**Kick-off: SCARA flexible feeding cell**

Contract assemblers of small devices change their part mix every few weeks and can't buy a new bowl feeder each time. They want a free-standing cell built round a SCARA arm. Loose parts are poured in, shaken apart, found by camera, picked, and placed oriented in the next station. It is a middle-priced product. We expect to build 120 a year.

**Parts and pace**
- Two kinds of part at once, never mixed, 3 to 30 mm long and at least 1.5 mm thick.
- At least 6 litres, or 8 kg, of each kind in store, and up to 1.5 kg spread out for picking.
- Payload 3 kg, gripper included.
- 35 parts a minute with 1 kg on the arm, at any angle about the vertical, placed within 0.1 mm.
- On the centre line, the arm places parts up to 180 mm ahead of the cell's front.

**Place**
- At most 1.25 m wide, 1.2 m deep with the arm turned aside, and 2.4 m high.
- At most 450 kg. Two people roll it into line, after which it must stand firm.
- The next station registers on two upright pins, 24 mm thick, 64 mm high and 946 mm apart. They stand 55 mm behind the cell's front, on a face 700 mm above the floor.
- Dry indoor shop, 10 to 40 °C, two shifts.

**Supply and safety**
- 220 V, 1,500 W, and air at 0.5 to 0.7 MPa, all entering on the right seen from the front.
- Electrical equipment to EN 60204-1.
- The front stays open to the next station, whose guard circuit joins ours. Nobody may reach the moving arm from the other sides.
- A power cut must not let the gripper drop.

**Our shop**
We are machine builders with sheet-metal and welding work at the core. Two fitters build a cell, so its units must be testable on the bench. At this volume a costly tool needs a strong case. The arm is to be our own build, because customers want one address for service.

## Design

## What the pace asks of the arm

Thirty-five parts a minute leave 1.7 s for each. I allow two swings of up to 2 rad, four vertical strokes of 60 mm, and 0.1 s to grip and release. At 10 m/s² each stroke takes 2 × √(0.06 / 10) = 0.15 s. That leaves about 0.5 s for a swing.

The reach follows from the next station. The shoulder stands 187 mm behind the front, so links of 225 and 175 mm place parts 400 − 187 = 213 mm ahead of it. With the shoulder level with the trays' middle, 338 mm back, the same arm would get only 62 mm out.

## An arm between two trays

Two part kinds that may not mix need two trays, one on each side of the arm. Hanging the arm from the hood would free the deck. But a fast swing pushes sideways with about 100 N, and at 1,750 mm that puts 100 × 1.05 = 105 N m on the column that also carries the cameras. I stand the arm on a pedestal of its own. There the lever to the deck is about 0.49 m, and the cameras stay out of the load path.

The deck's top is at 700 mm, as the docking pins require, and the picking surface is at 896 mm. The bare quill ends at 1,096 mm and travels 150 mm, so a tool must be at least 50 mm long. With a 30 mm part hanging from it, it may be about 110 mm long and still clear the tray's fence.

## Moving parts into reach

Each chute drops its parts at the rear of a tray, about 436 mm from the shoulder and outside the arm's 400 mm. One shaker moving the whole tray in unison would leave them there. Each tray therefore has four voice coils, one in each corner. In phase they toss the parts; with one pair leading, they rock the tray and convey.

Every coil's cap lies between two opposed springs, together 90 N/mm a tray, so 15 N of parts sink it by only 0.17 mm. I expect it to ring near 20 Hz. Polyurethane buffers end the stroke at 6 mm each way.

The picking plate is white acetal, lit from below. Over 30 K it outgrows its aluminium fence by (110 − 23) × 10⁻⁶ × 440 × 30 = 1.15 mm. Floating freely with 0.6 mm a side, it could be pushed over and open a gap of 1.2 + 0.4 = 1.6 mm at 10 °C, enough for a 1.5 mm part to slip in. Its four bushes therefore stand in slots that point to its middle and keep it centred, with 0.8 mm a side at 20 °C. That leaves (1.6 + 0.4) / 2 = 1 mm a side at 10 °C, and (1.6 − 1.15) / 2 = 0.225 mm after a rise of 30 K. The slots lie at 58 degrees to the tray's width and have 0.1 mm of play a side, so the plate can shift by 0.1 / cos 58° = 0.19 mm at most: with the fence central, the gap along its sides stays below 1.2 mm and doesn't close. Its corners are still too open.

## Storing bulk parts without shaking the cell

A stainless trough behind each tray is 160 mm wide and 123 mm deep inside. Over its 354 mm of full depth it holds 7.0 litres. An electromagnet drives it on two leaf springs that lean 15 degrees. The reaction block stands on rubber, and two 20 mm steel counterweights rise beside the trough to bring the two centres of mass into line. Without them the unit would pitch, and parts would not feed evenly along the floor.

## Four axes

**J1.** With 1 kg at the quill, the inertia about the shoulder is about 6 × 0.315² + 1 × 0.4² + 0.08 = 0.84 kg m², taking the second link as 6 kg. A torque of 33 N m gives 40 rad/s² and a 2 rad swing in 0.45 s. Averaged over the cycle that is 33 × √(0.9 / 1.7) = 24 N m. A 200 W servo through a 50 to 1 strain wave unit gives 0.64 × 50 × 0.75 = 24 N m rated and 56 at peak. It has nothing to spare; with the full 3 kg the pace must drop.

**J2.** A 100 W servo on the next smaller unit gives 12 N m. Against about 0.17 kg m² with 3 kg on the quill, that is 70 rad/s². Neither inertia counts rotor and wave generator, which the ratio multiplies by 50² = 2,500. They must be added before release, and J1 may need a stronger motor.

**J3.** A hollow ball screw spline of 16 mm lead carries both lift and roll on one shaft. Through a 28 to 42 tooth belt, 100 W gives 2π × 0.32 × 1.5 / 0.016 × 0.8 = 150 N, and 3 kg with the quill needs about 33. So steep a lead runs back under load, so this motor has a brake. J4 has none, so the load could still sink by turning the quill. That takes 33 × 0.016 / 2π / 10.5 = 0.008 N m at J4's motor, and only friction resists it.

**J4.** Two belts give 3 × 3.5 = 10.5 to 1 and 2.8 N m rated. The peak is held to 4.5 N m, which pulls the last belt with 4.5 / 0.0267 = 170 N.

The crossed roller bearings inside both strain wave units carry the links, so neither joint needs further bearings. Rubber-ringed pins stop J1 and J2 just past ±132 and ±141 degrees. The leads of J2 to J4 and the gripper's air run through one 36 mm conduit over the elbow, where a swivel lets the link turn beneath it.

## Frame, guards and cameras

The cabinet is welded from 40 mm square tube and folded posts, which suits this shop better than bolted profile. Three 15 mm aluminium decks are screwed to it. Castors roll the cell, and levelling feet then lift the wheels clear.

A welded column carries the hood. Both cameras sit on a 50 × 50 × 3 mm steel beam across it, clear of the lights. Side doors are 8 mm polycarbonate. A guard lock at each top edge frees the pane only once the drives are off. A stop brakes all axes under power and cuts the drives 0.5 s later.

Supplies and the next station's guard circuit enter at a plate low on the right. Switches and sockets sit on brackets of the frame, so each panel lifts off over them and carries only an earth wire.

## What 120 a year allows

Sheet is laser-cut and folded, so a new variant needs no tool. The arm's base and links and the tray carriers are sand-cast in A356, with draft, no undercuts and stock only where they are milled. The second link has a thick motor pad and stop boss, and needs a riser over each to feed them. The arm's white cover is cast in polyurethane from a cheap resin tool and painted. A tool for injection moulding is hard to justify at this volume, even for the finish of the part every buyer looks at. Each cover costs more this way, and its 2.5 mm wall may have to grow if the first castings don't fill. Motors, reducers, spline, belts, optics and switchgear are bought.

## Building and reaching it

The frame is welded and coated, then gets its electrics, decks, pedestal and hopper drives. The column goes on as one unit. Each feeder is built and tried on the bench, slides in from the front and is bolted from the cabinet below. The arm is also built on the bench. Two roof hatches open onto the lenses.

## Against the brief

The model that follows still lacks a brake on J4, a lock on the refill lid, and a located fence with closed corners round the picking plates. It must get them all before it is released.

**Met**
- Width is 1,098 mm over stop button and hinges, depth 1,062 mm over main switch and screw heads, and height 2,122 mm over the tower light. The limits are 1,250, 1,200 and 2,400.
- The design mass is 350 kg. Adding up the pieces gives nearer 400, still under 450. The castors bear 4 × 150 = 600 kg, and each levelling foot 1,500 kg.
- The arm places parts 213 mm ahead of the front, where 180 is asked, at any angle.
- Two kinds stay apart, with 7.0 litres of each in store against 6. In a trough, 8 kg move the leaf springs by only 80 × sin 15° / 430 = 0.05 mm, and 1.5 kg sink a tray by 0.17 mm.
- The docking pins (24 × 64 mm, 946 apart, 55 behind the front, on a face at 700) and the supply side are as asked.
- The drives can move and hold 3 kg: J3 gives 150 N against 33.

**To be tested**
- My sum for the pace is 1.6 s a part, with little to spare and J1's rotor and wave generator not yet counted.
- Placing within 0.1 mm is open: a 12 megapixel camera sees 440 mm of tray at about 0.11 mm a pixel, so it depends on finding edges finer than that. The arm's own error comes on top and must be worked out.
- If everything peaked together, the arm (1,000 VA), hoppers (360), PC and top lights (120) and coils (8 × 26 = 208) would draw about 1,690 VA. The I/O therefore runs only one hopper and shakes only one tray at a time, which leaves 1,690 − 180 − 104 = 1,406 VA. Backlights, locks, fans and losses must still be added, and whether real power stays under 1,500 W must be measured.
- The electrical equipment, stop circuit included, needs its proof to EN 60204-1.
- Two shifts at up to 40 °C aren't shown: cabinet heat and the life of belts, reducers and springs must be worked out.
- Two people's push, and a firm stand under the arm's swings, must be tried.
- Keeping people off the arm rests on the side panes and, ahead of the cell's front, on the next station's guard. I estimate that a pane gives 25 mm under a 100 N push, of the 75 mm to the arm's sweep.

**Missed in a power cut:** the gripper is held by J3's brake together with the friction in J4's drive, which I can't count on. J4's motor must get a spring brake like J3's; its room under the cover has to be worked out, and J1 has about 0.2 kg more to swing. The brake is 30 mm long, but the first of the cables to J3 crosses 14 mm above J4's motor, so the harness there has to be laid anew.

**Missed in the tray's corners:** the fence's walls end 4.5 mm short of each corner, and the clip that closes it stands 2.3 mm from the plate's edges. With the plate's corner rounded to 2 mm, that leaves a hole 2 × (√2 × 4.3 − 2) / (√2 + 1) = 3.4 mm across, into which the smallest parts can drop. Above their bends the walls must run on until they meet, as the flares do, and the plate's corners must be left square. With 1.2 mm on both sides the hole is then 2 × √2 × 1.2 / (√2 + 1) = 1.4 mm at most. The fence must also be located: its 4.5 mm holes let it shift 0.25 mm on M4 screws, so the gap along the sides can reach 1.2 + 0.25 = 1.45 mm, before folding tolerances.

**Missed at the refill lid:** it has a switch but no lock. A hand can follow the trough about 0.3 m to the arm's sweep, 0.15 s at 2 m/s, while a stop may take 0.5 s. It needs a guard lock like the doors'.

**Not costed:** the middle price, which must be worked out before release.

**Trade-offs I accept**
- The arm reaches only about 85 % of each lit window.
- Refilling stops the cell.
- The quill has no bellows.
- J1 and J2 have no brakes.

design.py (build123d, millimetres) builds the pieces and their assembly, and ends with product, the parts list, where each made piece names the folder of its shop programs. Its other words: bodies: what moves as one, the first standing still; joins: how the copies of a body hold; joints: a tree, each at 0 in the pose drawn; flexible: thin and springy; stops: copies that meet at the end of a range; couples: gears, screws, belts and cables; followers: pushed along until they touch; springs: their two ends; cables: drawn only; order: each copy with the way it comes from, and how far; show: about six seconds of the product at work; carries: the load of its use; yearly: how many are made in a year; spec: the ratings, loads, sizes and flows of such a product; drives: what moves each axis; tools: tool points with their payload; unit: two parts of one bought reducer or screw. Part 1 of 7:

FILE: design.py
"""Flexible feeding cell: a four-axis SCARA between two tray feeders, with hoppers, cameras and cabinet."""

import math
from functools import cache

from build123d import *


# Threads and screws
PITCH = {3: 0.5, 4: 0.7, 5: 0.8, 6: 1, 8: 1.25, 12: 1, 20: 1.5, 22: 1, 24: 1.5, 25: 1.5, 32: 1.5}
CLEAR = {3: 3.4, 4: 4.5, 5: 5.5, 6: 6.6, 8: 9}
PILOT = {2.9: 2.3, 4.2: 3.3, 4.8: 3.8}  # for ISO 7049 tapping screws in steel of 1.5 to 2
CAP_HEAD = {3: 5.5, 4: 7, 5: 8.5, 6: 10, 8: 13}
BUTTON_HEAD = {3: 5.7, 4: 7.6, 5: 9.5, 6: 10.5, 8: 14}
HEX_KEY = {3: 2.5, 4: 3, 5: 4, 6: 5, 8: 6}
DOWEL, DOWEL_TIGHT, DOWEL_SLIP = 6, 5.98, 6.03  # ISO 2338 dowels
JOURNAL, FLOATING_SEAT = 6.005, 13.02  # 686 bearings

# Cabinet
HALF_W, HALF_D, HEIGHT = 531, 515, 2000
SKIN = 1.5
CORNER_R, POST, POST_T, POST_RETURN = 25, 50, 2.5, 25
UNDERSIDE, FRAME_TOP, DECK_T = 115, 685, 15
DECK = FRAME_TOP + DECK_T
RAIL, RAIL_INSET, RAIL_SHORT, FLOOR_RAIL_X = 40, 12, 75, 200
PLATE_T, CORNER_PLATE = 10, (150, 225)
RAIL_Z = UNDERSIDE + PLATE_T
FOOT_INSET, FOOT_D, FOOT_STEM, CASTOR_INSET, CASTOR_HOLES = 55, 100, 24, (103, 178), (61.5, 51.5)
PANEL_TOP, PANEL_GAP, PANEL_FLANGE = 643, 1.5, 15
PANEL_SCREW_INSET, PANEL_SCREW_Z, TAB = 15, (145, 612), (32, 36, 8)
SIDE_PLATE, SIDE_PLATE_Y, SIDE_PLATE_Z, SOCKET_PITCH = (206, 90, 2), 264, 237, (51, 45)
SOCKET_THREADS = (20, 20, 16, 16)  # air, mains, signals, guard loop
DECK_SEAM, DECK_SCREW_Y, GROMMET_HOLE = 103, (-450, -20, 440), 40
DECK_GROMMETS = [(0, -140), (0, 130)]
HOPPER_GROMMET = (150, 380)
PIN_AT, PIN_D, PIN_H, PIN_TIP, PIN_FLANGE, PIN_SCREWS = (473, -460), 24, 64, (20, 16), (52, 6), 38
FLOOR, FLOOR_T = (956, 974), 2
FLOOR_Z = RAIL_Z + RAIL + FLOOR_T
EARTH_AT, EARTH_Y, WALL_EARTH, PLATE_EARTH = (370, 160), 60, (60, 800), (-SOCKET_PITCH[0] / 2, 0)
REAR_EARTH, RIGHT_EARTH, FRONT_EARTH, LEFT_EARTH, SLACK_Z = (200, 520), (40, 520), (400, 520), (-40, 520), 230
PANEL_REST, PANEL_REST_AT = (40, 24, 30, 2), 410  # width, reach, height, thickness
# Switches, sockets and the fan sit on brackets of the frame, just behind the panels, which lift off over them
FASCIA_T, FASCIA_SUNK, FASCIA_GAP, FASCIA_LAP, FASCIA_TOP = 3, 2, 2, 10, 638
SWITCH_BRACKET, STOP_BRACKET = (-445, -180, 490), (265, 420, 570)  # from, to, lower edge
BACKPLATE, BACKPLATE_Y, DIN_Z, DIN_LENGTH, DIN_PITCH = (800, 470), 250, 338, 760, 120
BACK_STAY, BACK_STAY_SCREW_Y, BACK_STAY_SCREW_Z = (40, 75, 34), 20, 415
DUCT, DUCT_T, DUCT_ROWS, DUCT_PITCH, DUCT_SLOT, DUCT_SCREW_X = (760, 40, 80), 1.5, (235, 448), 20, 9, (-360, -140, 140, 360)
# Push-mount cable ties: the hole, the foot's height, the loops for a bundle and for one lead, and where they stand
TIE_HOLE, TIE_FOOT, BUNDLE_D, LEAD_D = 6.5, 3.5, 12, 5
TIE_RIBS = (3, 7.1, 1.2, 5)  # core, diameter, pitch and number
FLOOR_TIE_X, FLOOR_TIE_Y, MAINS_TIE_Y, MAINS_TIE_Z = (-90, -50, 110), 90, 280, (360, 520, FLOOR_Z + DUCT_ROWS[1])
RAIL_TIE_Y, RAIL_TIE_Z, ARM_TIE_Y, SIDE_TIE_X, SIDE_TIE_Y = (300, 100, 10), 660, -55, 450, (150, -80, -310)
RUN_Y, RUN_TIE_X, UPRIGHT_TIE_Z, LID_TIE_Y = 103, (160, 350), range(860, 1741, 220), (250, 370)
BEAM_TIE_X, HOOD_TIE_Y, WELL_TIE_Y, ROOF_TIE_X = (490, 420, 330), -330, 205, (-400, -200, 0)
# x, width, height, depth on the 35 mm rail (EN 60715)
RAIL_UNITS = {"Residual current breaker": ([-325], 54, 85, 70), "Breaker bank": ([-258], 72, 85, 70), "Safety relay": ([-190], 45, 100, 110),
              "Contactor": ([-140, -90], 45, 80, 85), "Power supply": ([-25, 45, 115], 63, 125, 113),
              "Network switch": ([170], 30, 110, 85), "Fuse bank": ([210], 36, 90, 90), "Terminal strip": ([300], 130, 50, 45)}
# places, width, length, height of what is screwed to the backplate and to the floor
WALL_UNITS = {"Hopper controller": ([(-300, 130), (-170, 130)], 70, 140, 100), "Air regulator": ([(300, 130)], 50, 150, 60),
              "Vacuum ejector": ([(170, 130)], 60, 100, 50)}
FLOOR_UNITS = {"Arm controller": ([(-200, -200)], 380, 350, 180), "Vision PC": ([(230, -250)], 240, 180, 80)}

# Column, hood and rear housing
WALL_Y, COLUMN_Y, HOOD_Z, HOOD_CHAMFER, GUSSET_R, GUSSET_T = 66, 169, 1750, 47, 100, 15
INNER_W, SEAM_Y = HALF_W - SKIN, HALF_D - POST
UPRIGHT, UPRIGHT_TOP = (50, 100), 1950
UPRIGHT_X = INNER_W - UPRIGHT[0] / 2
UPRIGHT_BOLTS = [(455, 100), (500, 195)]
COLUMN_BEAM, COLUMN_BEAM_Z, ROOF_BEAM_Y, HOOD_BEAM_Y = 50, (1190, 1715), (-410, 20), -490
ROOF_SCREW_X, ROOF_SCREW_Z = (-450, 0, 450), (1300, 1850)
VENT_AT, VENT_COUNT, VENT_PITCH, VENT_D = (-194, 1868), (30, 6), 15, 7
WINDOW, WINDOW_Z = (580, 380), 1472
SCREEN_STEM, SCREEN_STEP, SCREEN_RAIL, SCREEN_RAIL_X, SCREEN_HOLES_Z = 342, 1410, 30, 200, (1475, 1650)
GRILLE_Z, GRILLE_R, GRILLE_PITCH, GRILLE_D, FAN_HOLES = 1027, 68, 15, 6.5, 105
CABINET_FAN, MAIN_SWITCH, SWITCH_PLATE, SWITCH_HOLES, SWITCH_SHAFT = (-250, 560), (-410, 602), 48, 36, 10
CHUTE_X, CHUTE_HOLE, CHUTE_HOLE_Z = 282, (184, 150), 1012
LIGHT_AT, WELL, WELL_H, WELL_T, WELL_FLANGE = (260, -172), (390, 465), 45, 2, 20
LIGHT, LENS_HOLE, LIGHT_SCREWS, WELL_SCREWS = (300, 375, 20), 50, (260, 335), (416, 360)
CAMERA, CAMERA_Z, CAMERA_BRACKET, CAMERA_SLOTS = 29, 45, (80, 78, 5), 56
CAMERA_BEAM, CAMERA_BEAM_T, BEAM_PAD, BEAM_SCREWS = 50, 3, (24, 60), 24
HATCH, HATCH_LAP = 300, 20
TOWER_Y, TOWER_D, TOWER_BASE, TOWER_TIER = -450, 36, 36, 25
SIDE_STOP, SIDE_RESET, REAR_STOP = (380, 605), (300, 605), (420, 1560)
HINGE_H, HINGE_OFF, HINGE_T, HINGE_HOLES, HINGE_FIXED_HOLE, HINGE_MOVING_HOLE = 68, 7, 3, 44, 23, 27
STRIKE_T, LEAD_HOLE, SWITCH_DROP, CATCH_H, CATCH_LEAD_X, CATCH_LEAD_HOLE = 4, 14, 36, 22, 480, 9
DOOR_T, DOOR_GAP, DOOR_HINGE_Z, CATCH_Y, DOOR_SWITCH = 8, 4, (917, 1512), -395, (500, -452)
LOCK_PIN, LOCK_MOUTH = (8, 28), 13
LID_AXIS_Z, LID_SLOPE, LID_LENGTH, LID_HINGE_X, REAR_TOP = 1209, 10, 290, 330, 1151
LID_T, LID_LIP, LID_RIB, LID_LEDGE, LID_CATCH_Y, LID_BUFFER = 2, CATCH_H + STRIKE_T, 20, 42, 270, (450, 1480)

# Pedestal
PEDESTAL, PEDESTAL_Y, PEDESTAL_TOP, PEDESTAL_T, PEDESTAL_PLATE = (166, 208), -282, 952, 4, 12
PEDESTAL_WINDOW, PEDESTAL_WINDOW_Z = (12, 28), (35, 108)
PEDESTAL_BOLTS, PEDESTAL_DOWELS = (110, 160), 160
PEDESTAL_PROUD, PEDESTAL_STOCK = 2, 3  # the bottom stands out of the shells, and both plates are faced after welding

# Tray feeder, from the middle of its underside
FEEDER_AT, FEEDER, FEEDER_BODY = (267, -177), (279, 473), (258, 454)
FEEDER_BASE_T, FEEDER_WALL_TOP, FEEDER_END_T, FEEDER_SIDE_T, FEEDER_TOP_T = 10, 138, 16, 8, 6
GRIP, GRIP_R, GRIP_Z = (112, 60, 12), 5.5, 103
SKIRT_Z, CARRIER_TOP, CARRIER_T, SKIRT_T, CARRIER_R, PICK = 127, 186.5, 6.5, 4.5, 10, (248, 326)
FENCE, FENCE_Y, FENCE_KNEE, FENCE_TOP, FENCE_FLARE, PICK_T = (272, 444), 7, 28, 55.5, 8, 8
PICK_SCREWS, PICK_GAP, PICK_CHAMFER, PICK_R, FEEDER_BOLTS = (224, 360), 0.8, 1.2, 2, (180, 240)
PLATE_BUSH, PLATE_FLOAT, PLATE_GUIDE, PLATE_RING = (8, 16, 3), 0.75, 0.1, (12, 1.2)  # shank, head and its height; play a side along and across a slot; O-ring and its room
FEEDER_CABLE_Y, FEEDER_HOLE, FEEDER_SOCKET_X = 130, 50, (-11, 15)
COILS, STROKE, CUP_D, CUP_H, CUP_FLOOR, SEAT_D, SEAT_T = (164, 344), 6, 61, 38, 10, 74, 4
MAGNET, POLE, WINDING, ROD_D, COIL_LEAD = (40, 15), (41, 12), (43, 48, 26), 12, 18
MAGNET_BORE, POLE_SPIGOT, CUP_BUFFER, ROD_SEAT = 12, 3, (51, 59, 2), 3
GUIDE_D, GUIDE_LENGTH, GUIDE_BORE, GUIDE_FLANGE, GUIDE_PCD = 20, 40, 14, (44, 6), 35
TRAY_MOUNT, TRAY_MOUNT_PLATE, TRAY_MOUNT_SEAT = (15, 15), 1.5, 2
# Each cap lies between two springs of a matched set, 13.7 and 8.8 N/mm, which both press over the whole stroke. The four pairs give 90 N/mm:
# the tray rings near 20 Hz, inside its working band, and 1.5 kg of parts sink it by 0.2 mm.
SPRING_WIRE, SPRING_D, SPRING_FITTED, SPRING_FREE, SPRING_COILS = 6, 74.5, 46, 53, 3
COUNTER_WIRE, COUNTER_D, COUNTER_FREE, COUNTER_COILS = 3, 28, 75.5, 6
DRIVER_BOARD, LIGHT_BOARD, BATTERY_BOARD, BOARD_T, BOARD_INSET, STANDOFF = (120, 100), (256, 324), (44, 56), 1.6, 5, 6

# where the boards' plugs stand
DRIVER_PLUGS = {"supply": (-24, 39), "bus": (8, 41), "light": (34, 41), "coils": [(-51, -24), (-51, 16), (51, -24), (51, 16)]}
LIGHT_PLUG, BATTERY_PLUGS = (0, 149), [(y, z) for z in (7, 14) for y in (5, 15)]

# Hopper, from the deck under its trough
TROUGH_Y, TROUGH_W, TROUGH_Z, TROUGH_LIP, TROUGH_STEP, TROUGH_H = (5, 500), 163, 254, 27, 80, 125
TROUGH_DEEP, TROUGH_RIM = TROUGH_STEP + 60, (20, 2)  # where the full depth begins; width and thickness of the rim
RISER, RISER_T, RISER_FLANGE, HOPPER_Y = (150, 250, 116), 3, 28, 290
MOUNT, MOUNTS, BLOCK, TOP_BAR, LEAN = (25, 20), (100, 210), (180, 250, 30), (150, 20), 15
LEAF_W, LEAF_T, LEAF_CLAMP, LEAF_SCREWS = 60, 2, (18, 6), 36
TROUGH_SCREWS = [(x, y) for x in (-68, 68) for y in (-105, -35, 35, 105)]
# The counterweights' foot (front, rear), head (front, rear, bottom, top), thickness and screws, from the block's middle
WEIGHT_FOOT, WEIGHT_HEAD, WEIGHT_T, WEIGHT_SCREWS = (20, 120), (85, 205, 100, 250), 20, (35, 70, 105)
ARMATURE, MAGNET_GAP, HOPPER_MAGNET, TROUGH_STROKE, BLOCK_EARTH_Y = (12, 45), 1.5, (70, 60, 55), 0.75, -50

# Arm
J1_Y, J1_TURN, LINK_1, LINK_2, DRAFT = -328, -93, 225, 175, 1
BASE_R, BASE_REAR, BASE_H = 50.5, 143, 163
BASE_SEAT, BASE_SEAT_T, BASE_WALL = 145, 12, 7
BASE_FOOT, BASE_FOOT_T, BASE_BOLTS, BASE_BOLTS_Y = (144, 154), 10, 120, 25
CONDUIT_Y, CONDUIT_D = 103, 36
GLAND_D, GLAND_THREAD, GLAND_BORE, SWIVEL_NUT, SWIVEL_NECK, SWIVEL_RACE = 42, 32, 27, (38, 10), (33, 20), (36, 13, 17)
# Screened torsion cables: motor 4 x 0.25, encoder 2 x 2 x 0.14, brake 3 x 0.25, user 12 x 0.14; then the air tubes and the battery pair
MOTOR_LEAD, ENCODER_LEAD, BRAKE_LEAD, USER_LEAD, AIR_TUBE, BATTERY_LEAD = 5.5, 4.5, 4, 6, 4, 2.5
BASE_PORT, BASE_PORT_Z, PORT_THREADS = (76, 100), 78, (25, 20, 12)  # sockets for power, encoders and the user's lines
FLANGE_D, FLANGE_SPIGOT, FLANGE_PCD = 108, (80, 5), 88
J1_STOP_R, J1_STOP_ANGLE, J2_STOP_R, J2_STOP_ANGLE = 68, 153, 56, 162.5
# Stop pins: diameter, depth in the casting, height above it. Their buffers meet under 1 degree past the range and give 4 degrees more
J1_PIN, J2_PIN, STOP_BUFFER_T, STOP_TIGHT, STOP_BOSS = (16, 23, 9), (12, 14, 10), 4, 0.03, (28, 16)
ARM_R, ARM1_Z, ARM1_H, ARM2_Z, ARM2_H, ARM2_FLOOR, ARM2_PAD = 49, 1125, 38, 1174, 32, 8, 18
ARM1_POCKET = (121, 82, 39)
# square, case, encoder, pilot, bolt circle, screw, flange, shaft, shaft length
MOTOR_200, MOTOR_100, BRAKE_L = (60, 72, 24, 50, 70, 5, 7, 14, 30), (40, 50, 18, 30, 46, 4, 5, 8, 25), 30
MOTOR_PLUG = (14, 12, 15)
# flange, its bolt circle, body, pilot, pitch circle, output, its bolt circle, screw, length
REDUCER_20, REDUCER_17, REDUCER_FLANGE, RATIO = (96, 84, 72, 60, 51, 58, 44, 5, 39), (88, 76, 64, 52, 43, 50, 38, 4, 38), 9, 50
QUILL_D, QUILL_BORE, QUILL_Z, LEAD, COLLAR, QUILL_STROKE = 16, 11, (-78, 254), 16, (32, 9), 150
COLLAR_SCREW, QUILL_BUFFER, OVERTRAVEL = (11.2, 4.5), (28, 3), 2
RING_D, RING_FLANGE, RING_PCD, NUT_D, NUT_Z, SCREW_NUT_TOP, NUT_PCD = 48, 64, 56, 32, (-10, 34), 24, 25
BELT_PITCH, J3_TEETH, J4_TEETH, J3_X, J4_X, IDLER_X = 3, (28, 42), (18, 54, 16, 56), 101.8, 48.5, 102.8
ROLLER, ROLLER_D, ROLLER_Z, ROLLER_SLOT = (135, 20), 13, 10.5, (17, 24)
ROLLER_CLIP, ROLLER_GROOVE, ROLLER_TIP, ROLLER_RELIEF = (4, 9, 0.7, 3.3), 0.75, 2, (16, 1.5)  # DIN 6799 E-clip under the roller
DRIVE_T, PILLAR_H, PILLARS = 6, 22, [(x, y) for x in (72, 162) for y in (-36.5, 36.5)]
PILLAR_D, PILLAR_SEAT, PILLAR_SUNK, PILLAR_WASHER = 10, 8, 4.5, (12, 3)
SCREW_DECK_Z = ARM2_H + DRIVE_T + PILLAR_H
MOTOR_SLOTS, MOTOR_TRAVEL, JACK_EDGE, JACK_HEAD_X = (24, 49), 3, 130, LINK_2 - RING_FLANGE / 2 - 2
STAY_D, STAYS = 6, [(75.5, -16), (75.5, 16)]
COVER_R, COVER_T, COVER_TOP, COVER_TAPER = 47.5, 2.5, 184, 1.4
SHOULDER = [(228, 97), (110, 154), (-55, 183)]
RIDGE_X, RIDGE_HALF, RIDGE_R, RIDGE_KNEE, RIDGE_SLOPE, TURRET_D, TURRET_Z, TURRET_BLEND = 129, 26, 37, 94, 11, 50, 163, 12
BRACKET_T, BRACKET_X, BRACKET_W, BRACKET_SCREWS, BATTERY_Z = 3, -26, 44, [(-35, -9), (-35, 9)], 130
USER_T, USER_END, USER_HALF, USER_R, USER_GAP, ELBOW_X, USER_SCREWS = 5, 90, 20, 28, 0.7, 0, [(20, -16), (20, 16)]
COVER_SCREWS, NOSE_SCREW = [(35, -25), (35, 25)], 24
AIR_PORTS, USER_PORTS, UNION_REACH = [(68, -8), (68, 8), (55, 0)], [(33, -9), (33, 9)], 18
QUILL_COVER_D, QUILL_COVER_PCD, QUILL_COVER_TAIL = 88, 77, 62

X, Y, Z = Vector(1, 0, 0), Vector(0, 1, 0), Vector(0, 0, 1)
UP, DOWN = (Align.CENTER, Align.CENTER, Align.MIN), (Align.CENTER, Align.CENTER, Align.MAX)
CUT, KEEP, SIDES = Mode.SUBTRACT, Mode.INTERSECT, (-1, 1)


# ---------------------------------------------------------------- Places and features

def at(x=0, y=0, z=0, up=Z, along=None):
    """A place whose own z points along up; on an upright face its y points to the sky."""
    return Plane((x, y, z), x_dir=along or (Z.cross(up) if abs(up.Z) < 0.999 else X), z_dir=up).location


def on(spots, z=0, up=Z):
    return [at(x, y, z, up) for x, y in spots]


def within(frames, places):
    return [frame * place for frame in frames for place in places]


def corners(width, length, x=0, y=0):
    return [(x + i * width / 2, y + j * length / 2) for i in SIDES for j in SIDES]


def circle(diameter, count, start=0, x=0, y=0):
    turns = [math.radians(start + 360 * k / count) for k in range(count)]
    return [(x + diameter / 2 * math.cos(t), y + diameter / 2 * math.sin(t)) for t in turns]


def tan(degrees):
    return math.tan(math.radians(degrees))


def cos(degrees):
    return math.cos(math.radians(degrees))


def outline(points, plane=Plane.XY):
    """A sketch through points; a third number rounds that corner."""
    with BuildSketch(plane) as sketch:
        Polygon(*[p[:2] for p in points], align=None)
        for x, y, radius in [p for p in points if len(p) == 3]:
            fillet(sketch.vertices().sort_by_distance((x, y, 0))[0], radius)
    return sketch.sketch


def oblong(width, length, radius=0, x=0, y=0):
    return [(x + i * width / 2, y + j * length / 2, radius)[:3 if radius else 2] for i, j in ((-1, -1), (1, -1), (1, 1), (-1, 1))]


def slab(points, low, high, plane=Plane.XY, mode=Mode.ADD, taper=0):
    extrude(outline(points, plane.offset(low)), amount=high - low, taper=taper, mode=mode)


def block(x0, x1, y0, y1, z0, z1, mode=Mode.ADD):
    with Locations(((x0 + x1) / 2, (y0 + y1) / 2, (z0 + z1) / 2)):
        Box(abs(x1 - x0), abs(y1 - y0), abs(z1 - z0), mode=mode)


def disc(diameter, low, high, spots=((0, 0),), mode=Mode.ADD):
    with Locations(*on(spots, low)):
        Cylinder(diameter / 2, high - low, align=UP, mode=mode)


def cone(d_low, d_high, low, high, spots=((0, 0),), mode=Mode.ADD):
    with Locations(*on(spots, low)):
        Cone(d_low / 2, d_high / 2, high - low, align=UP, mode=mode)


def hexagon(flats, low, high, mode=Mode.ADD):
    slab(circle(flats / cos(30), 6), low, high, mode=mode)


def turned(points, mode=Mode.ADD):
    """Revolves (diameter, z) points about z."""
    revolve(outline([(p[0] / 2, *p[1:]) for p in points], Plane.XZ), Axis.Z, mode=mode)


def capsule(r0, r1, length, z=0):
    """The outline round two circles, at the origin and at length along x."""
    s = (r0 - r1) / length
    c = math.sqrt(1 - s * s)
    with BuildSketch(Plane.XY.offset(z)) as sketch:
        with BuildLine():
            ThreePointArc((r0 * s, r0 * c), (-r0, 0), (r0 * s, -r0 * c))
            Line((r0 * s, -r0 * c), (length + r1 * s, -r1 * c))
            ThreePointArc((length + r1 * s, -r1 * c), (length + r1, 0), (length + r1 * s, r1 * c))
            Line((length + r1 * s, r1 * c), (r0 * s, r0 * c))
        make_face()
    return sketch.sketch


def folded(path, t, low, high, plane=Plane.XY, radii=None):
    """Sheet of thickness t to the left of path, with inside radii (one thickness if not given)."""
    ways = [(Vector(b) - Vector(a)).normalized() for a, b in zip(path, path[1:])]
    near, far = [], []
    for k, point in enumerate(path):
        a, b = ways[max(k - 1, 0)], ways[min(k, len(ways) - 1)]
        other = Vector(point) + Z.cross(a + b) * (t / (1 + a.dot(b)))
        if 0 < k < len(ways):
            r, left = radii[k - 1] if radii else t, a.cross(b).Z > 0
            near.append((*point, r + t * left))
            far.append((other.X, other.Y, r + t * (not left)))
        else:
            near.append(point)
            far.append((other.X, other.Y))
    slab(near + far[::-1], low, high, plane)


def tube(width, depth, wall, length):
    slab(oblong(width, depth, 2 * wall), -length / 2, length / 2)
    slab(oblong(width - 2 * wall, depth - 2 * wall, wall), -length / 2, length / 2, mode=CUT)


def drill(places, diameter, depth):
    with Locations(*places):
        Cylinder(diameter / 2, depth, align=DOWN, mode=CUT)


def tap(places, size, depth):
    """A blind thread, drilled three pitches deeper."""
    drill(places, size, depth)
    drill(places, round(size - PITCH[size] + 0.001, 1), depth + 3 * PITCH[size])


def counterbore(places, size, depth, sink=None):
    drill(places, CLEAR[size], depth)
    drill(places, 8 if size == 4 else CAP_HEAD[size] + 1, sink or size + 0.5)


def countersink(places, size, depth):
    drill(places, CLEAR[size], depth)
    with Locations(*places):
        Cone(0, 1.12 * size, 1.12 * size, align=DOWN, mode=CUT)


def lead_in(places, diameter, size=0.5):
    with Locations(*places):
        Cone(diameter / 2, diameter / 2 + size, size, align=DOWN, mode=CUT)


def slots(spots, length, width, low, high, angle=0, plane=Plane.XY):
    with BuildSketch(plane.offset(low)) as sketch:
        with Locations(*spots):
            SlotOverall(length, width, rotation=angle)
    extrude(sketch.sketch, amount=high - low, mode=CUT)


# Hole patterns that two pieces share
GRILLE = [(i * GRILLE_PITCH, j * GRILLE_PITCH) for i in range(-4, 5) for j in range(-4, 5) if math.hypot(i, j) * GRILLE_PITCH < GRILLE_R]
FAN_STUDS = corners(FAN_HOLES, FAN_HOLES)
SOCKETS = corners(2 * SOCKET_PITCH[0], SOCKET_PITCH[1])
NETWORK_SOCKETS = [(0, j * SOCKET_PITCH[1] / 2) for j in SIDES]
SIDE_PLATE_SCREWS = corners(SIDE_PLATE[0] - 16, SIDE_PLATE[1] - 16)
FLOOR_SCREWS = [(x, j * (FLOOR[1] / 2 - 11)) for x in (-400, 0, 400) for j in SIDES]
BACKPLATE_SCREWS = [(x, BACKPLATE_Y - 25) for x in (-340, 0, 340)]
DIN_SCREWS = [(k * DIN_PITCH, DIN_Z) for k in range(-3, 4)]
DUCT_SCREWS = [(x, z) for z in DUCT_ROWS for x in DUCT_SCREW_X]
ISOLATOR_SCREWS = corners(SWITCH_HOLES, SWITCH_HOLES)
BACK_STAY_SCREWS = [(i * DECK_SEAM, BACK_STAY_SCREW_Z) for i in SIDES]
HATCH_SCREWS = corners(HATCH + HATCH_LAP, HATCH + HATCH_LAP)
OUTER_SCREW_X, SEAM_SCREW = HALF_W - RAIL / 2, 9
CATCH_X = HALF_W - HINGE_OFF - STRIKE_T - 8
CATCH_HOLES = [(0, j * 15) for j in SIDES]
CATCH_SCREWS = [(CATCH_X, CATCH_Y + y) for _, y in CATCH_HOLES]
SWITCH_SCREWS = [(DOOR_SWITCH[0], DOOR_SWITCH[1] + j * 24) for j in SIDES]
SWITCH_LEAD = (DOOR_SWITCH[0] - 28, DOOR_SWITCH[1])
HINGE_ROWS = [j * HINGE_HOLES / 2 for j in SIDES]
RISER_SCREWS = corners(RISER[0] + RISER_FLANGE + 4, RISER[1] - 60)
END_WALL_Y, SIDE_WALL_X = (FEEDER_BODY[1] - FEEDER_END_T) / 2, (FEEDER_BODY[0] - FEEDER_SIDE_T) / 2
END_WALL_SCREW, SIDE_WALL_SCREW = 100, 185
WALL_SCREWS = corners(2 * END_WALL_SCREW, 2 * END_WALL_Y) + corners(2 * SIDE_WALL_X, 2 * SIDE_WALL_SCREW)
GUIDE_SCREWS = circle(GUIDE_PCD, 2)
BASE_DOWELS = [(i * BASE_BOLTS / 2, BASE_BOLTS_Y) for i in SIDES]
PORT_SCREWS = corners(BASE_PORT[0] - 10, BASE_PORT[1] - 10)
PORT_SOCKETS, PORT_AIR = [(-16, -22), (18, -22), (2, 4)], [(x, 26) for x in (-18, 0, 18)]
J1_STOPS = [(i * J1_STOP_R * cos(J1_STOP_ANGLE - 90), -J1_STOP_R * cos(J1_STOP_ANGLE)) for i in SIDES]
J2_STOPS = [(LINK_1 + J2_STOP_R * cos(J2_STOP_ANGLE), j * J2_STOP_R * cos(J2_STOP_ANGLE - 90)) for j in SIDES]
RING_SCREWS, NUT_SCREWS = circle(RING_PCD, 4, 45), circle(NUT_PCD, 4, 45)
# Each cable's hole in the relief insert at both ends of the conduit
LANES = circle(20, 9) + circle(6.6, 3, 60)
LANE_LEADS = (ENCODER_LEAD, BRAKE_LEAD, ENCODER_LEAD, MOTOR_LEAD, BATTERY_LEAD, ENCODER_LEAD, MOTOR_LEAD, MOTOR_LEAD, AIR_TUBE, AIR_TUBE, USER_LEAD, AIR_TUBE)
# x, y and diameter of each cable in the sealed entries of the deck
RISER_LANES, HOPPER_LANES = ((9, -4, 10), (-9, -4, 10), (6, 11, 5), (-6, 11, 4)), ((0, 0, 6), (0, -9, 3.5))
COLUMN_LANES = tuple((*spot, d) for spot, d in zip(circle(26, 9) + circle(8, 2), (5, 5, 3.5, 5, 5, 4, 4, 4, 4, 3.5, 4.3)))
QUILL_COVER_SCREWS = circle(QUILL_COVER_PCD, 3, 60)
BATTERY_SCREWS = [(0, j * (BATTERY_BOARD[1] / 2 - BOARD_INSET)) for j in SIDES]


def output_screws(reducer, x=0):
    return circle(reducer[6], 8, 22.5, x)


def board_screws(size):
    return corners(size[0] - 2 * BOARD_INSET, size[1] - 2 * BOARD_INSET)


def unit_screws(units):
    return [spot for places, w, length, _ in units.values() for x, y in places for spot in corners(w + 14, length - 30, x, y)]


def motor_screws(motor, x=0):
    return circle(motor[4], 4, 45, x)


# ---------------------------------------------------------------- Cabinet

@cache
def make_corner_post():
    with BuildPart() as post:
        folded([(POST_RETURN, POST), (0, POST), (0, 0), (POST, 0), (POST, POST_RETURN)], POST_T, 0, FRAME_TOP - RAIL_Z,
               radii=[POST_T, CORNER_R - POST_T, POST_T])
    return post.part


@cache
def make_corner_plate():
    w, d = CORNER_PLATE
    with BuildPart() as plate:
        slab([(0, 0, CORNER_R), (POST, 0), (POST, RAIL_INSET, 5), (w, RAIL_INSET), (w, d, 10), (RAIL_INSET, d), (RAIL_INSET, POST, 5), (0, POST)], 0, PLATE_T)
        drill([at(FOOT_INSET, FOOT_INSET, PLATE_T)], FOOT_STEM, PLATE_T)
        drill(on(corners(*CASTOR_HOLES, *CASTOR_INSET), PLATE_T), 8, PLATE_T)
    return plate.part


@cache
def make_top_rail():
    with BuildPart() as rail:
        tube(RAIL, RAIL, 3, 2 * (HALF_W - POST))
        drill([at(0, -RAIL / 2, 0, -Y)], 7, 3)  # weld vent
    return rail.part


@cache
def make_top_side_rail():
    with BuildPart() as rail:
        tube(RAIL, RAIL, 4, 2 * SEAM_Y)
        drill([at(0, RAIL / 2, y, Y) for y in (-300, *DECK_SCREW_Y[1:])], 5, 4)
    return rail.part


@cache
def make_deck_rail():
    with BuildPart() as rail:
        tube(RAIL, RAIL, 4, 2 * (HALF_D - RAIL))
        drill([at(i * SEAM_SCREW, RAIL / 2, y, Y) for y in DECK_SCREW_Y for i in SIDES], 5, 4)
        drill([at(0, -RAIL / 2, y, -Y) for y in (EARTH_Y, BACKPLATE_Y + FLOOR_T + BACK_STAY_SCREW_Y)], 5, 4)
        drill([at(i * RAIL / 2, RAIL_TIE_Z - FRAME_TOP + RAIL / 2, y, i * X) for i in SIDES for y in RAIL_TIE_Y] + [at(0, -RAIL / 2, ARM_TIE_Y, -Y)], TIE_HOLE, 4)
    return rail.part


@cache
def make_bottom_rail():
    with BuildPart() as rail:
        tube(RAIL, RAIL, 2, 2 * (HALF_W - RAIL_SHORT))
        drill([at(y + HALF_D - RAIL_INSET - RAIL / 2, RAIL / 2, x, Y) for x, y in FLOOR_SCREWS if y < 0], PILOT[4.8], 2)
    return rail.part


@cache
def make_bottom_side_rail():
    with BuildPart() as rail:
        tube(RAIL, RAIL, 2, 2 * (HALF_D - RAIL_SHORT))
    return rail.part


@cache
def make_floor_rail():
    with BuildPart() as rail:
        tube(RAIL, RAIL, 2, 2 * (HALF_D - RAIL_INSET - RAIL))
        drill([at(0, -RAIL / 2, 0, -Y)], 7, 2)  # weld vent
    return rail.part


@cache
def make_panel_tab():
    w, h, t = TAB
    with BuildPart() as tab:
        slab([(-PANEL_SCREW_INSET, -h / 2), (w - PANEL_SCREW_INSET, -h / 2, 6), (w - PANEL_SCREW_INSET, h / 2, 6), (-PANEL_SCREW_INSET, h / 2)], -t, 0)
        drill([at()], 8, t)
    return tab.part


def panel_screws(half):
    return [(i * (half - POST - PANEL_SCREW_INSET), z) for i in SIDES for z in PANEL_SCREW_Z]


def panel(half):
    """A flush panel with a stiffening flange, from the floor under the middle of its outer face."""
    reach = half - POST - PANEL_GAP
    folded([(UNDERSIDE, 0), (PANEL_TOP, 0), (PANEL_TOP, -PANEL_FLANGE)][::-1], SKIN, -reach, reach, Plane.YZ)
    drill(on(panel_screws(half)), CLEAR[8], SKIN)


def grille(x, y):
    drill(on([(x + u, y + v) for u, v in GRILLE]), GRILLE_D, SKIN)


def make_front_panel():
    with BuildPart() as front:
        panel(HALF_W)
        drill([at(*FRONT_EARTH)], 5, SKIN)
    return front.part


def make_rear_panel():
    with BuildPart() as rear:
        panel(HALF_W)
        grille(*CABINET_FAN)
        slab(oblong(SWITCH_PLATE + 2 * FASCIA_GAP, SWITCH_PLATE + 2 * FASCIA_GAP, 6, *MAIN_SWITCH), -SKIN, 0, mode=CUT)
        drill([at(*REAR_EARTH)], 5, SKIN)
    return rear.part


def make_left_panel():
    with BuildPart() as left:
        panel(HALF_D)
        drill(on([SIDE_STOP, SIDE_RESET]), 40 + 2 * FASCIA_GAP, SKIN)
        drill([at(*LEFT_EARTH)], 5, SKIN)
    return left.part


def make_right_panel():
    with BuildPart() as right:
        panel(HALF_D)
        slab(oblong(SIDE_PLATE[0] + 2 * FASCIA_GAP, SIDE_PLATE[1] + 2 * FASCIA_GAP, 6, SIDE_PLATE_Y, SIDE_PLATE_Z), -SKIN, 0, mode=CUT)
        drill([at(*RIGHT_EARTH)], 5, SKIN)
    return right.part


@cache
def make_panel_rest():
    """Is spot-welded to a panel's back and stands on the bottom rail, which bears the panel while its screws are out."""
    w, reach, h, t = PANEL_REST
    with BuildPart() as rest:
        folded([(h, 0), (0, 0), (0, -reach)], t, -w / 2, w / 2, Plane.YZ)
    return rest.part


def hanger(start, end, low):
    """Steps out from the inner face of a top rail, under the panel's flange; from the floor under its face."""
    back = FASCIA_SUNK - RAIL
    folded([(FRAME_TOP - FASCIA_LAP, back), (FASCIA_TOP, back), (FASCIA_TOP, 0), (low, 0)], FASCIA_T, start, end, Plane.YZ)


def make_switch_bracket():
    with BuildPart() as bracket:
        hanger(*SWITCH_BRACKET)
        drill([at(*MAIN_SWITCH)], SWITCH_SHAFT + 1, FASCIA_T)
        drill(within([at(*MAIN_SWITCH)], on(ISOLATOR_SCREWS)), CLEAR[4], FASCIA_T)
        drill([at(*CABINET_FAN)], 116, FASCIA_T)
        drill(within([at(*CABINET_FAN)], on(FAN_STUDS)), 4, FASCIA_T)
    return bracket.part


def make_stop_bracket():
    with BuildPart() as bracket:
        hanger(*STOP_BRACKET)
        drill(on([SIDE_STOP, SIDE_RESET]), 22.5, FASCIA_T)
    return bracket.part


def make_inlet_bracket():
    """Stands on the bottom side rail and carries the side plate; from the floor under its face."""
    (w, h, _), foot = SIDE_PLATE, RAIL_Z + RAIL
    with BuildPart() as bracket:
        folded([(SIDE_PLATE_Z + h / 2 + FASCIA_LAP, 0), (foot, 0), (foot, -RAIL)], FASCIA_T, SIDE_PLATE_Y - w / 2 - FASCIA_LAP, SIDE_PLATE_Y + w / 2 + FASCIA_LAP, Plane.YZ)
        slab(oblong(w - 50, h - 10, 6, SIDE_PLATE_Y, SIDE_PLATE_Z), -FASCIA_T, 0, mode=CUT)
        drill(within([at(SIDE_PLATE_Y, SIDE_PLATE_Z)], on(SIDE_PLATE_SCREWS)), 3, FASCIA_T)
    return bracket.part


def make_side_plate():
    w, h, t = SIDE_PLATE
    with BuildPart() as plate:
        slab(oblong(w, h, 4), 0, t)
        for spot, size in zip(SOCKETS, SOCKET_THREADS):
            drill([at(*spot, t)], size + 0.5, t)
        drill(on(NETWORK_SOCKETS, t), 20.5, t)
        drill(on(SIDE_PLATE_SCREWS, t), CLEAR[3], t)
        drill([at(*PLATE_EARTH, t)], 5, t)
    return plate.part


def make_cabinet_floor():
    with BuildPart() as floor:
        slab(oblong(*FLOOR, 5), -FLOOR_T, 0)
        drill(on(FLOOR_SCREWS), CLEAR[5], FLOOR_T)
        drill(on(BACKPLATE_SCREWS), PILOT[4.8], FLOOR_T)
        drill(on(unit_screws(FLOOR_UNITS)), PILOT[4.2], FLOOR_T)
        drill(on([(x, FLOOR_TIE_Y) for x in FLOOR_TIE_X]), TIE_HOLE, FLOOR_T)
        slots([(x, 90) for x in range(-140, 141, 20)], 120, 7, -FLOOR_T, 0, 90)  # air inlet
    return floor.part


def make_backplate():
    (w, h), t = BACKPLATE, FLOOR_T
    with BuildPart() as plate:
        folded([(-w / 2, -60), (-w / 2, 0), (w / 2, 0), (w / 2, -60)][::-1], t, -h, -4 * t, Plane.XZ)
        folded([(4 * t + 1, -t), (0, -t), (0, 40)][::-1], t, -w / 2 + 4 * t, w / 2 - 4 * t, Plane.YZ)
        drill([at(x, t, BACKPLATE_Y - y, Y) for x, y in BACKPLATE_SCREWS], CLEAR[5], t)
        drill(on(DIN_SCREWS + BACK_STAY_SCREWS), PILOT[4.8], t)
        drill([at(w / 2, z - FLOOR_Z, BACKPLATE_Y - MAINS_TIE_Y, X) for z in MAINS_TIE_Z], TIE_HOLE, t)
        drill([at(*EARTH_AT)], 5, t)
        drill(on(unit_screws(WALL_UNITS) + DUCT_SCREWS), PILOT[4.2], t)
    return plate.part


@cache
def make_backplate_stay():
    """Ties the backplate's top to the underside of a deck rail."""
    (w, drop, reach), t = BACK_STAY, FLOOR_T
    with BuildPart() as stay:
        folded([(reach, 0), (0, 0), (0, -drop)], t, -w / 2, w / 2, Plane.YZ)
        drill([at(0, BACK_STAY_SCREW_Y)], CLEAR[5], t)
        slots([(0, FLOOR_Z + BACK_STAY_SCREW_Z - FRAME_TOP + RAIL)], CLEAR[5] + 4, CLEAR[5], -t, 0, 90, Plane.XZ)
    return stay.part


def deck_screws(side):
    return [(side * (DECK_SEAM + SEAM_SCREW), y) for y in DECK_SCREW_Y] + [(side * OUTER_SCREW_X, y) for y in (-300, *DECK_SCREW_Y[1:])]


CENTRE_DECK_SCREWS = [(i * (DECK_SEAM - SEAM_SCREW), y) for i in SIDES for y in DECK_SCREW_Y]


@cache
def make_right_deck():
    edge, rear, step = DECK_SEAM + 0.5, HALF_D - 3, WALL_Y - 1
    with BuildPart() as deck:
        slab([(edge, -HALF_D), (HALF_W, -HALF_D, CORNER_R), (HALF_W, step), (HALF_W - 3, step), (HALF_W - 3, rear, CORNER_R), (edge, rear)], -DECK_T, 0)
        countersink(on(deck_screws(1)), 5, DECK_T)
        drill(on(UPRIGHT_BOLTS), 8, DECK_T)
        drill(on(corners(*FEEDER_BOLTS, *FEEDER_AT)), CLEAR[8], DECK_T)
        drill(on([(CHUTE_X + u, HOPPER_Y + v) for u, v in RISER_SCREWS]), 6, DECK_T)
        tap(on(CATCH_SCREWS + circle(PIN_SCREWS, 2, 90, *PIN_AT)), 4, 9)
        drill([at(*HOPPER_GROMMET)], GROMMET_HOLE, DECK_T)
        drill([at(FEEDER_AT[0], FEEDER_AT[1] + FEEDER_CABLE_Y)], FEEDER_HOLE, DECK_T)
        drill([at(CATCH_LEAD_X, CATCH_Y)], CATCH_LEAD_HOLE, DECK_T)
        drill(on([(x, RUN_Y) for x in RUN_TIE_X]) + on([(SIDE_TIE_X, y) for y in SIDE_TIE_Y], -DECK_T, -Z), TIE_HOLE, 8)
    return deck.part


def make_left_deck():
    with BuildPart() as deck:
        add(mirror(make_right_deck(), Plane.YZ, mode=Mode.PRIVATE))
    return deck.part


PEDESTAL_PINS = [(0, j * PEDESTAL_DOWELS / 2) for j in SIDES]


def make_centre_deck():
    with BuildPart() as deck:
        block(-DECK_SEAM + 0.5, DECK_SEAM - 0.5, -HALF_D, HALF_D - 3, -DECK_T, 0)
        countersink(on(CENTRE_DECK_SCREWS), 5, DECK_T)
        drill(on(corners(*PEDESTAL_BOLTS, 0, PEDESTAL_Y)), CLEAR[8], DECK_T)
        drill(on([(x, PEDESTAL_Y + y) for x, y in PEDESTAL_PINS]), DOWEL_TIGHT, DECK_T)
        drill(on(DECK_GROMMETS), GROMMET_HOLE, DECK_T)
        drill(on([(0, y) for y in LID_TIE_Y]), TIE_HOLE, 8)
    return deck.part


@cache
def make_docking_pin():
    (flange, t), (tip, tip_h) = PIN_FLANGE, PIN_TIP
    with BuildPart() as pin:
        turned([(0, 0), (flange - 1, 0), (flange, 0.5), (flange, t - 1), (flange - 2, t), (PIN_D, t), (PIN_D, PIN_H - tip_h - 2), (tip, PIN_H - tip_h),
                (tip, PIN_H - 1.5), (tip - 3, PIN_H), (0, PIN_H)])
        countersink(on(circle(PIN_SCREWS, 2, 90), t), 4, t)
    return pin.part


@cache
def make_pedestal_shell():
    (w, d), (front, side), (low, high) = PEDESTAL, PEDESTAL_WINDOW, PEDESTAL_WINDOW_Z
    with BuildPart() as shell:
        folded([(-w / 2, 0), (-w / 2, -d / 2), (w / 2, -d / 2), (w / 2, 0)], PEDESTAL_T, PEDESTAL_PROUD, PEDESTAL_TOP - PEDESTAL_PLATE - DECK)
        for i in SIDES:
            block(i * (w / 2 - front), i * w / 2, -d / 2, -d / 2 + side, low, high, CUT)
    return shell.part


def make_pedestal_bottom(stock=0):
    with BuildPart() as plate:
        slab(oblong(PEDESTAL[0] - 2 * PEDESTAL_T, PEDESTAL[1] - 2 * PEDESTAL_T, 8), -stock, PEDESTAL_PLATE)
        drill(on(corners(*PEDESTAL_BOLTS), PEDESTAL_PLATE), 8, PEDESTAL_PLATE)
        drill(on(PEDESTAL_PINS, PEDESTAL_PLATE), DOWEL_SLIP, PEDESTAL_PLATE)
    return plate.part


def make_pedestal_top(stock=0):
    """From the J1 axis; four M8 at 120 x 120 take the arm."""
    with BuildPart() as plate:
        slab(oblong(*PEDESTAL, 2 * PEDESTAL_T, 0, PEDESTAL_Y - J1_Y), -PEDESTAL_PLATE, stock)
        drill(on(corners(BASE_BOLTS, BASE_BOLTS, 0, BASE_BOLTS_Y)), 8, PEDESTAL_PLATE)
        drill(on(BASE_DOWELS), DOWEL_TIGHT, PEDESTAL_PLATE)
    return plate.part


# ---------------------------------------------------------------- Column, hood and rear housing

UPRIGHT_LENGTH = UPRIGHT_TOP - DECK - PLATE_T
UPRIGHT_AT = (WALL_Y + SKIN + UPRIGHT[1] / 2, UPRIGHT_TOP - UPRIGHT_LENGTH / 2)
HINGE_SCREW_X = HALF_W - HINGE_FIXED_HOLE
HINGE_SCREW_Z = [z + row for z in DOOR_HINGE_Z for row in HINGE_ROWS]
LID_SCREW_X = [i * LID_HINGE_X + row for i in SIDES for row in HINGE_ROWS]


def lid_seat(y):
    """Height of the cheeks' sloping edge, on which the lid lies."""
    return LID_AXIS_Z - HINGE_OFF / cos(LID_SLOPE) - (y - COLUMN_Y - HINGE_OFF) * tan(LID_SLOPE)


@cache
def make_right_upright():
    with BuildPart() as upright:
        tube(*UPRIGHT, 2, UPRIGHT_LENGTH)
        drill([at(HINGE_SCREW_X - UPRIGHT_X, -UPRIGHT[1] / 2, z - UPRIGHT_AT[1], -Y) for z in HINGE_SCREW_Z], PILOT[4.8], 2)
        drill([at(0, UPRIGHT[1] / 2, z - UPRIGHT_AT[1], Y) for z in ROOF_SCREW_Z], PILOT[4.8], 2)
        drill([at(-UPRIGHT[0] / 2, RUN_Y - UPRIGHT_AT[0], z - UPRIGHT_AT[1], -X) for z in UPRIGHT_TIE_Z], TIE_HOLE, 2)
    return upright.part


def make_left_upright():
    with BuildPart() as upright:
        add(mirror(make_right_upright(), Plane.YZ, mode=Mode.PRIVATE))
    return upright.part

@cache
def make_upright_foot():
    """From the outer front corner of the upright that stands on it."""
    with BuildPart() as foot:
        slab(oblong(94, 147.5, 5, -47, 73.75), -PLATE_T / 2, PLATE_T / 2)
        drill(on([(x - INNER_W, y - WALL_Y - SKIN) for x, y in UPRIGHT_BOLTS], PLATE_T / 2), CLEAR[8], PLATE_T)
    return foot.part


@cache
def make_column_beam():
    with BuildPart() as beam:
        tube(COLUMN_BEAM, COLUMN_BEAM, 2, 2 * (INNER_W - UPRIGHT[0]))
        drill([at(COLUMN_BEAM / 2, LID_AXIS_Z - HINGE_FIXED_HOLE - COLUMN_BEAM_Z[0], x, X) for x in LID_SCREW_X], PILOT[4.8], 2)
    return beam.part


@cache
def make_screen_rail():
    with BuildPart() as rail:
        tube(SCREEN_RAIL, SCREEN_RAIL, 2, COLUMN_BEAM_Z[1] - COLUMN_BEAM_Z[0] - COLUMN_BEAM)
        drill([at(0, -SCREEN_RAIL / 2, z - sum(COLUMN_BEAM_Z) / 2, -Y) for z in SCREEN_HOLES_Z], 5, 2)
    return rail.part


HOOD_BEAM_AT = (INNER_W - RAIL / 2, (HOOD_BEAM_Y + WALL_Y + SKIN) / 2)


@cache
def make_right_hood_beam():
    with BuildPart() as beam:
        tube(RAIL, RAIL, 2, WALL_Y + SKIN - HOOD_BEAM_Y)
        drill([at(HOOD_BEAM_AT[0] - x, -RAIL / 2, y - HOOD_BEAM_AT[1], -Y) for x, y in CATCH_SCREWS + SWITCH_SCREWS], PILOT[4.2], 2)
        drill([at(0, RAIL / 2, HOOD_TIE_Y - HOOD_BEAM_AT[1], Y)], TIE_HOLE, 2)
    return beam.part


def make_left_hood_beam():
    with BuildPart() as beam:
        add(mirror(make_right_hood_beam(), Plane.YZ, mode=Mode.PRIVATE))
    return beam.part


@cache
def make_roof_beam():
    with BuildPart() as beam:
        tube(RAIL, RAIL, 2, 2 * INNER_W)
        drill([at(0, RAIL / 2, x, Y) for x in ROOF_SCREW_X], PILOT[4.8], 2)
        drill([at(0, -RAIL / 2, x, -Y) for x in ROOF_TIE_X], TIE_HOLE, 2)
    return beam.part


@cache
def make_cheek():
    top, back, bevel = HEIGHT - SKIN, COLUMN_Y - SKIN, HOOD_CHAMFER - SKIN * (1 - tan(22.5))
    with BuildPart() as cheek:
        slab([(-SEAM_Y, HOOD_Z), (WALL_Y, HOOD_Z, GUSSET_R), (WALL_Y, FRAME_TOP), (SEAM_Y, FRAME_TOP), (SEAM_Y, lid_seat(SEAM_Y)),
              (back, lid_seat(back)), (back, top - bevel, 2), (back - bevel, top, 2), (-SEAM_Y, top)], 0, SKIN)
        with Locations((*VENT_AT, SKIN)):
            with GridLocations(VENT_PITCH, VENT_PITCH, *VENT_COUNT):
                Hole(VENT_D / 2, SKIN)
    return cheek.part


@cache
def make_gusset():
    leg = 0.75 * GUSSET_R
    with BuildPart() as gusset:
        block(-leg, 0, -leg, 0, 0, GUSSET_T)
        disc(2 * GUSSET_R, 0, GUSSET_T, [(-GUSSET_R, -GUSSET_R)], CUT)
    return gusset.part


def make_back_wall():
    with BuildPart() as wall:
        block(-INNER_W, INNER_W, DECK, HOOD_Z, -SKIN, 0)
        slab(oblong(*WINDOW, 8, 0, WINDOW_Z), -SKIN, 0, mode=CUT)
        for i in SIDES:
            slab(oblong(*CHUTE_HOLE, 5, i * CHUTE_X, CHUTE_HOLE_Z), -SKIN, 0, mode=CUT)
        grille(0, GRILLE_Z)
        drill(on([(u, GRILLE_Z + v) for u, v in FAN_STUDS]), 4, SKIN)
        drill([at(*WALL_EARTH)], 5, SKIN)
        drill(on([(i * HINGE_SCREW_X, z) for i in SIDES for z in HINGE_SCREW_Z]), CLEAR[5], SKIN)
    return wall.part


def make_screen_plate():
    wide, stem, (low, high) = WINDOW[0] / 2 + 5, SCREEN_STEM / 2, COLUMN_BEAM_Z
    with BuildPart() as plate:
        slab([(-wide, low), (wide, low), (wide, SCREEN_STEP), (stem, SCREEN_STEP), (stem, high), (-stem, high), (-stem, SCREEN_STEP), (-wide, SCREEN_STEP)], 0, SKIN)
    return plate.part


def make_ceiling():
    front, notch, rear = -HALF_D + SKIN, INNER_W - UPRIGHT[0] - 1, WALL_Y + 24
    half = [(INNER_W, front, CORNER_R - SKIN), (INNER_W, WALL_Y + SKIN), (notch, WALL_Y + SKIN), (notch, rear)]
    with BuildPart() as ceiling:
        slab(half + [(-p[0], *p[1:]) for p in half[::-1]], 0, SKIN)
        for i in SIDES:
            slab(oblong(WELL[0] - 2 * WELL_T, WELL[1] - 2 * WELL_T, 5, i * LIGHT_AT[0], LIGHT_AT[1]), 0, SKIN, mode=CUT)
            spots = corners(*WELL_SCREWS, *LIGHT_AT) + CATCH_SCREWS + SWITCH_SCREWS
            drill(on([(i * x, y) for x, y in spots], SKIN), CLEAR[4], SKIN)
            drill([at(i * SWITCH_LEAD[0], SWITCH_LEAD[1], SKIN)], LEAD_HOLE, SKIN)  # door switch lead
    return ceiling.part


def wrap(height):
    """A wall across the whole width that wraps round both corners, from the middle of the lower edge of its outer face."""
    folded([(-HALF_W, POST), (-HALF_W, 0), (HALF_W, 0), (HALF_W, POST)], SKIN, 0, height, radii=[CORNER_R - SKIN] * 2)


def make_hood_front():
    with BuildPart() as front:
        wrap(HEIGHT - SKIN - HOOD_Z)
    return front.part


def make_rear_wall():
    with BuildPart() as wall:
        wrap(REAR_TOP - SKIN - FRAME_TOP)
    return wall.part


def make_rear_cap():
    """Steps down in front to a ledge, which bears the lid's lip and its catch."""
    drop = LID_LIP + (REAR_TOP - lid_seat(SEAM_Y)) * cos(LID_SLOPE)
    ledge = [(POST + way.X, way.Y) for reach in (LID_LEDGE, 0) for way in [Vector(reach, -drop).rotate(Axis.Z, LID_SLOPE)]]
    edge = POST - 3 * SKIN
    with BuildPart() as cap:
        slab([(-HALF_W, edge), (-HALF_W, 0, CORNER_R), (HALF_W, 0, CORNER_R), (HALF_W, edge)], -SKIN, 0)
        folded([*ledge, (POST, 0), (edge, 0)], SKIN, -HALF_W + 5, HALF_W - 5, Plane.YZ)
        drill(within([REAR_CAP.inverse() * LID_CATCH], on(CATCH_HOLES)), PILOT[4.2], SKIN)
    return cap.part


def make_roof():
    low = COLUMN_BEAM_Z[0] - COLUMN_BEAM / 2 - HEIGHT
    with BuildPart() as roof:
        folded([(COLUMN_Y, low), (COLUMN_Y, -HOOD_CHAMFER), (COLUMN_Y - HOOD_CHAMFER, 0), (-HALF_D, 0)], SKIN, -HALF_W, HALF_W, Plane.YZ)
        fillet(roof.edges().filter_by(Axis.Z).group_by(Axis.Y)[0], CORNER_R)
        for i in SIDES:
            block(i * (INNER_W - 1), i * HALF_W, WALL_Y, COLUMN_Y, low, lid_seat(COLUMN_Y) + 1 - HEIGHT, CUT)
        drill(on([(x, y) for x in ROOF_SCREW_X for y in ROOF_BEAM_Y]), CLEAR[5], SKIN)
        back = [(i * UPRIGHT_X, z) for i in SIDES for z in ROOF_SCREW_Z] + [(x, LID_AXIS_Z - HINGE_FIXED_HOLE) for x in LID_SCREW_X]
        drill([at(x, COLUMN_Y, z - HEIGHT, Y) for x, z in back], CLEAR[5], SKIN)
        drill([at(0, TOWER_Y), at(REAR_STOP[0], COLUMN_Y, REAR_STOP[1] - HEIGHT, Y)], 22.5, SKIN)
        for i in SIDES:
            drill([at(i * LID_BUFFER[0], COLUMN_Y, LID_BUFFER[1] - HEIGHT, Y)], PILOT[4.2], SKIN)
            slab(oblong(HATCH, HATCH, 10, i * LIGHT_AT[0], LIGHT_AT[1]), -SKIN, 0, mode=CUT)
            drill(on([(i * LIGHT_AT[0] + u, LIGHT_AT[1] + v) for u, v in HATCH_SCREWS]), PILOT[4.8], SKIN)
    return roof.part
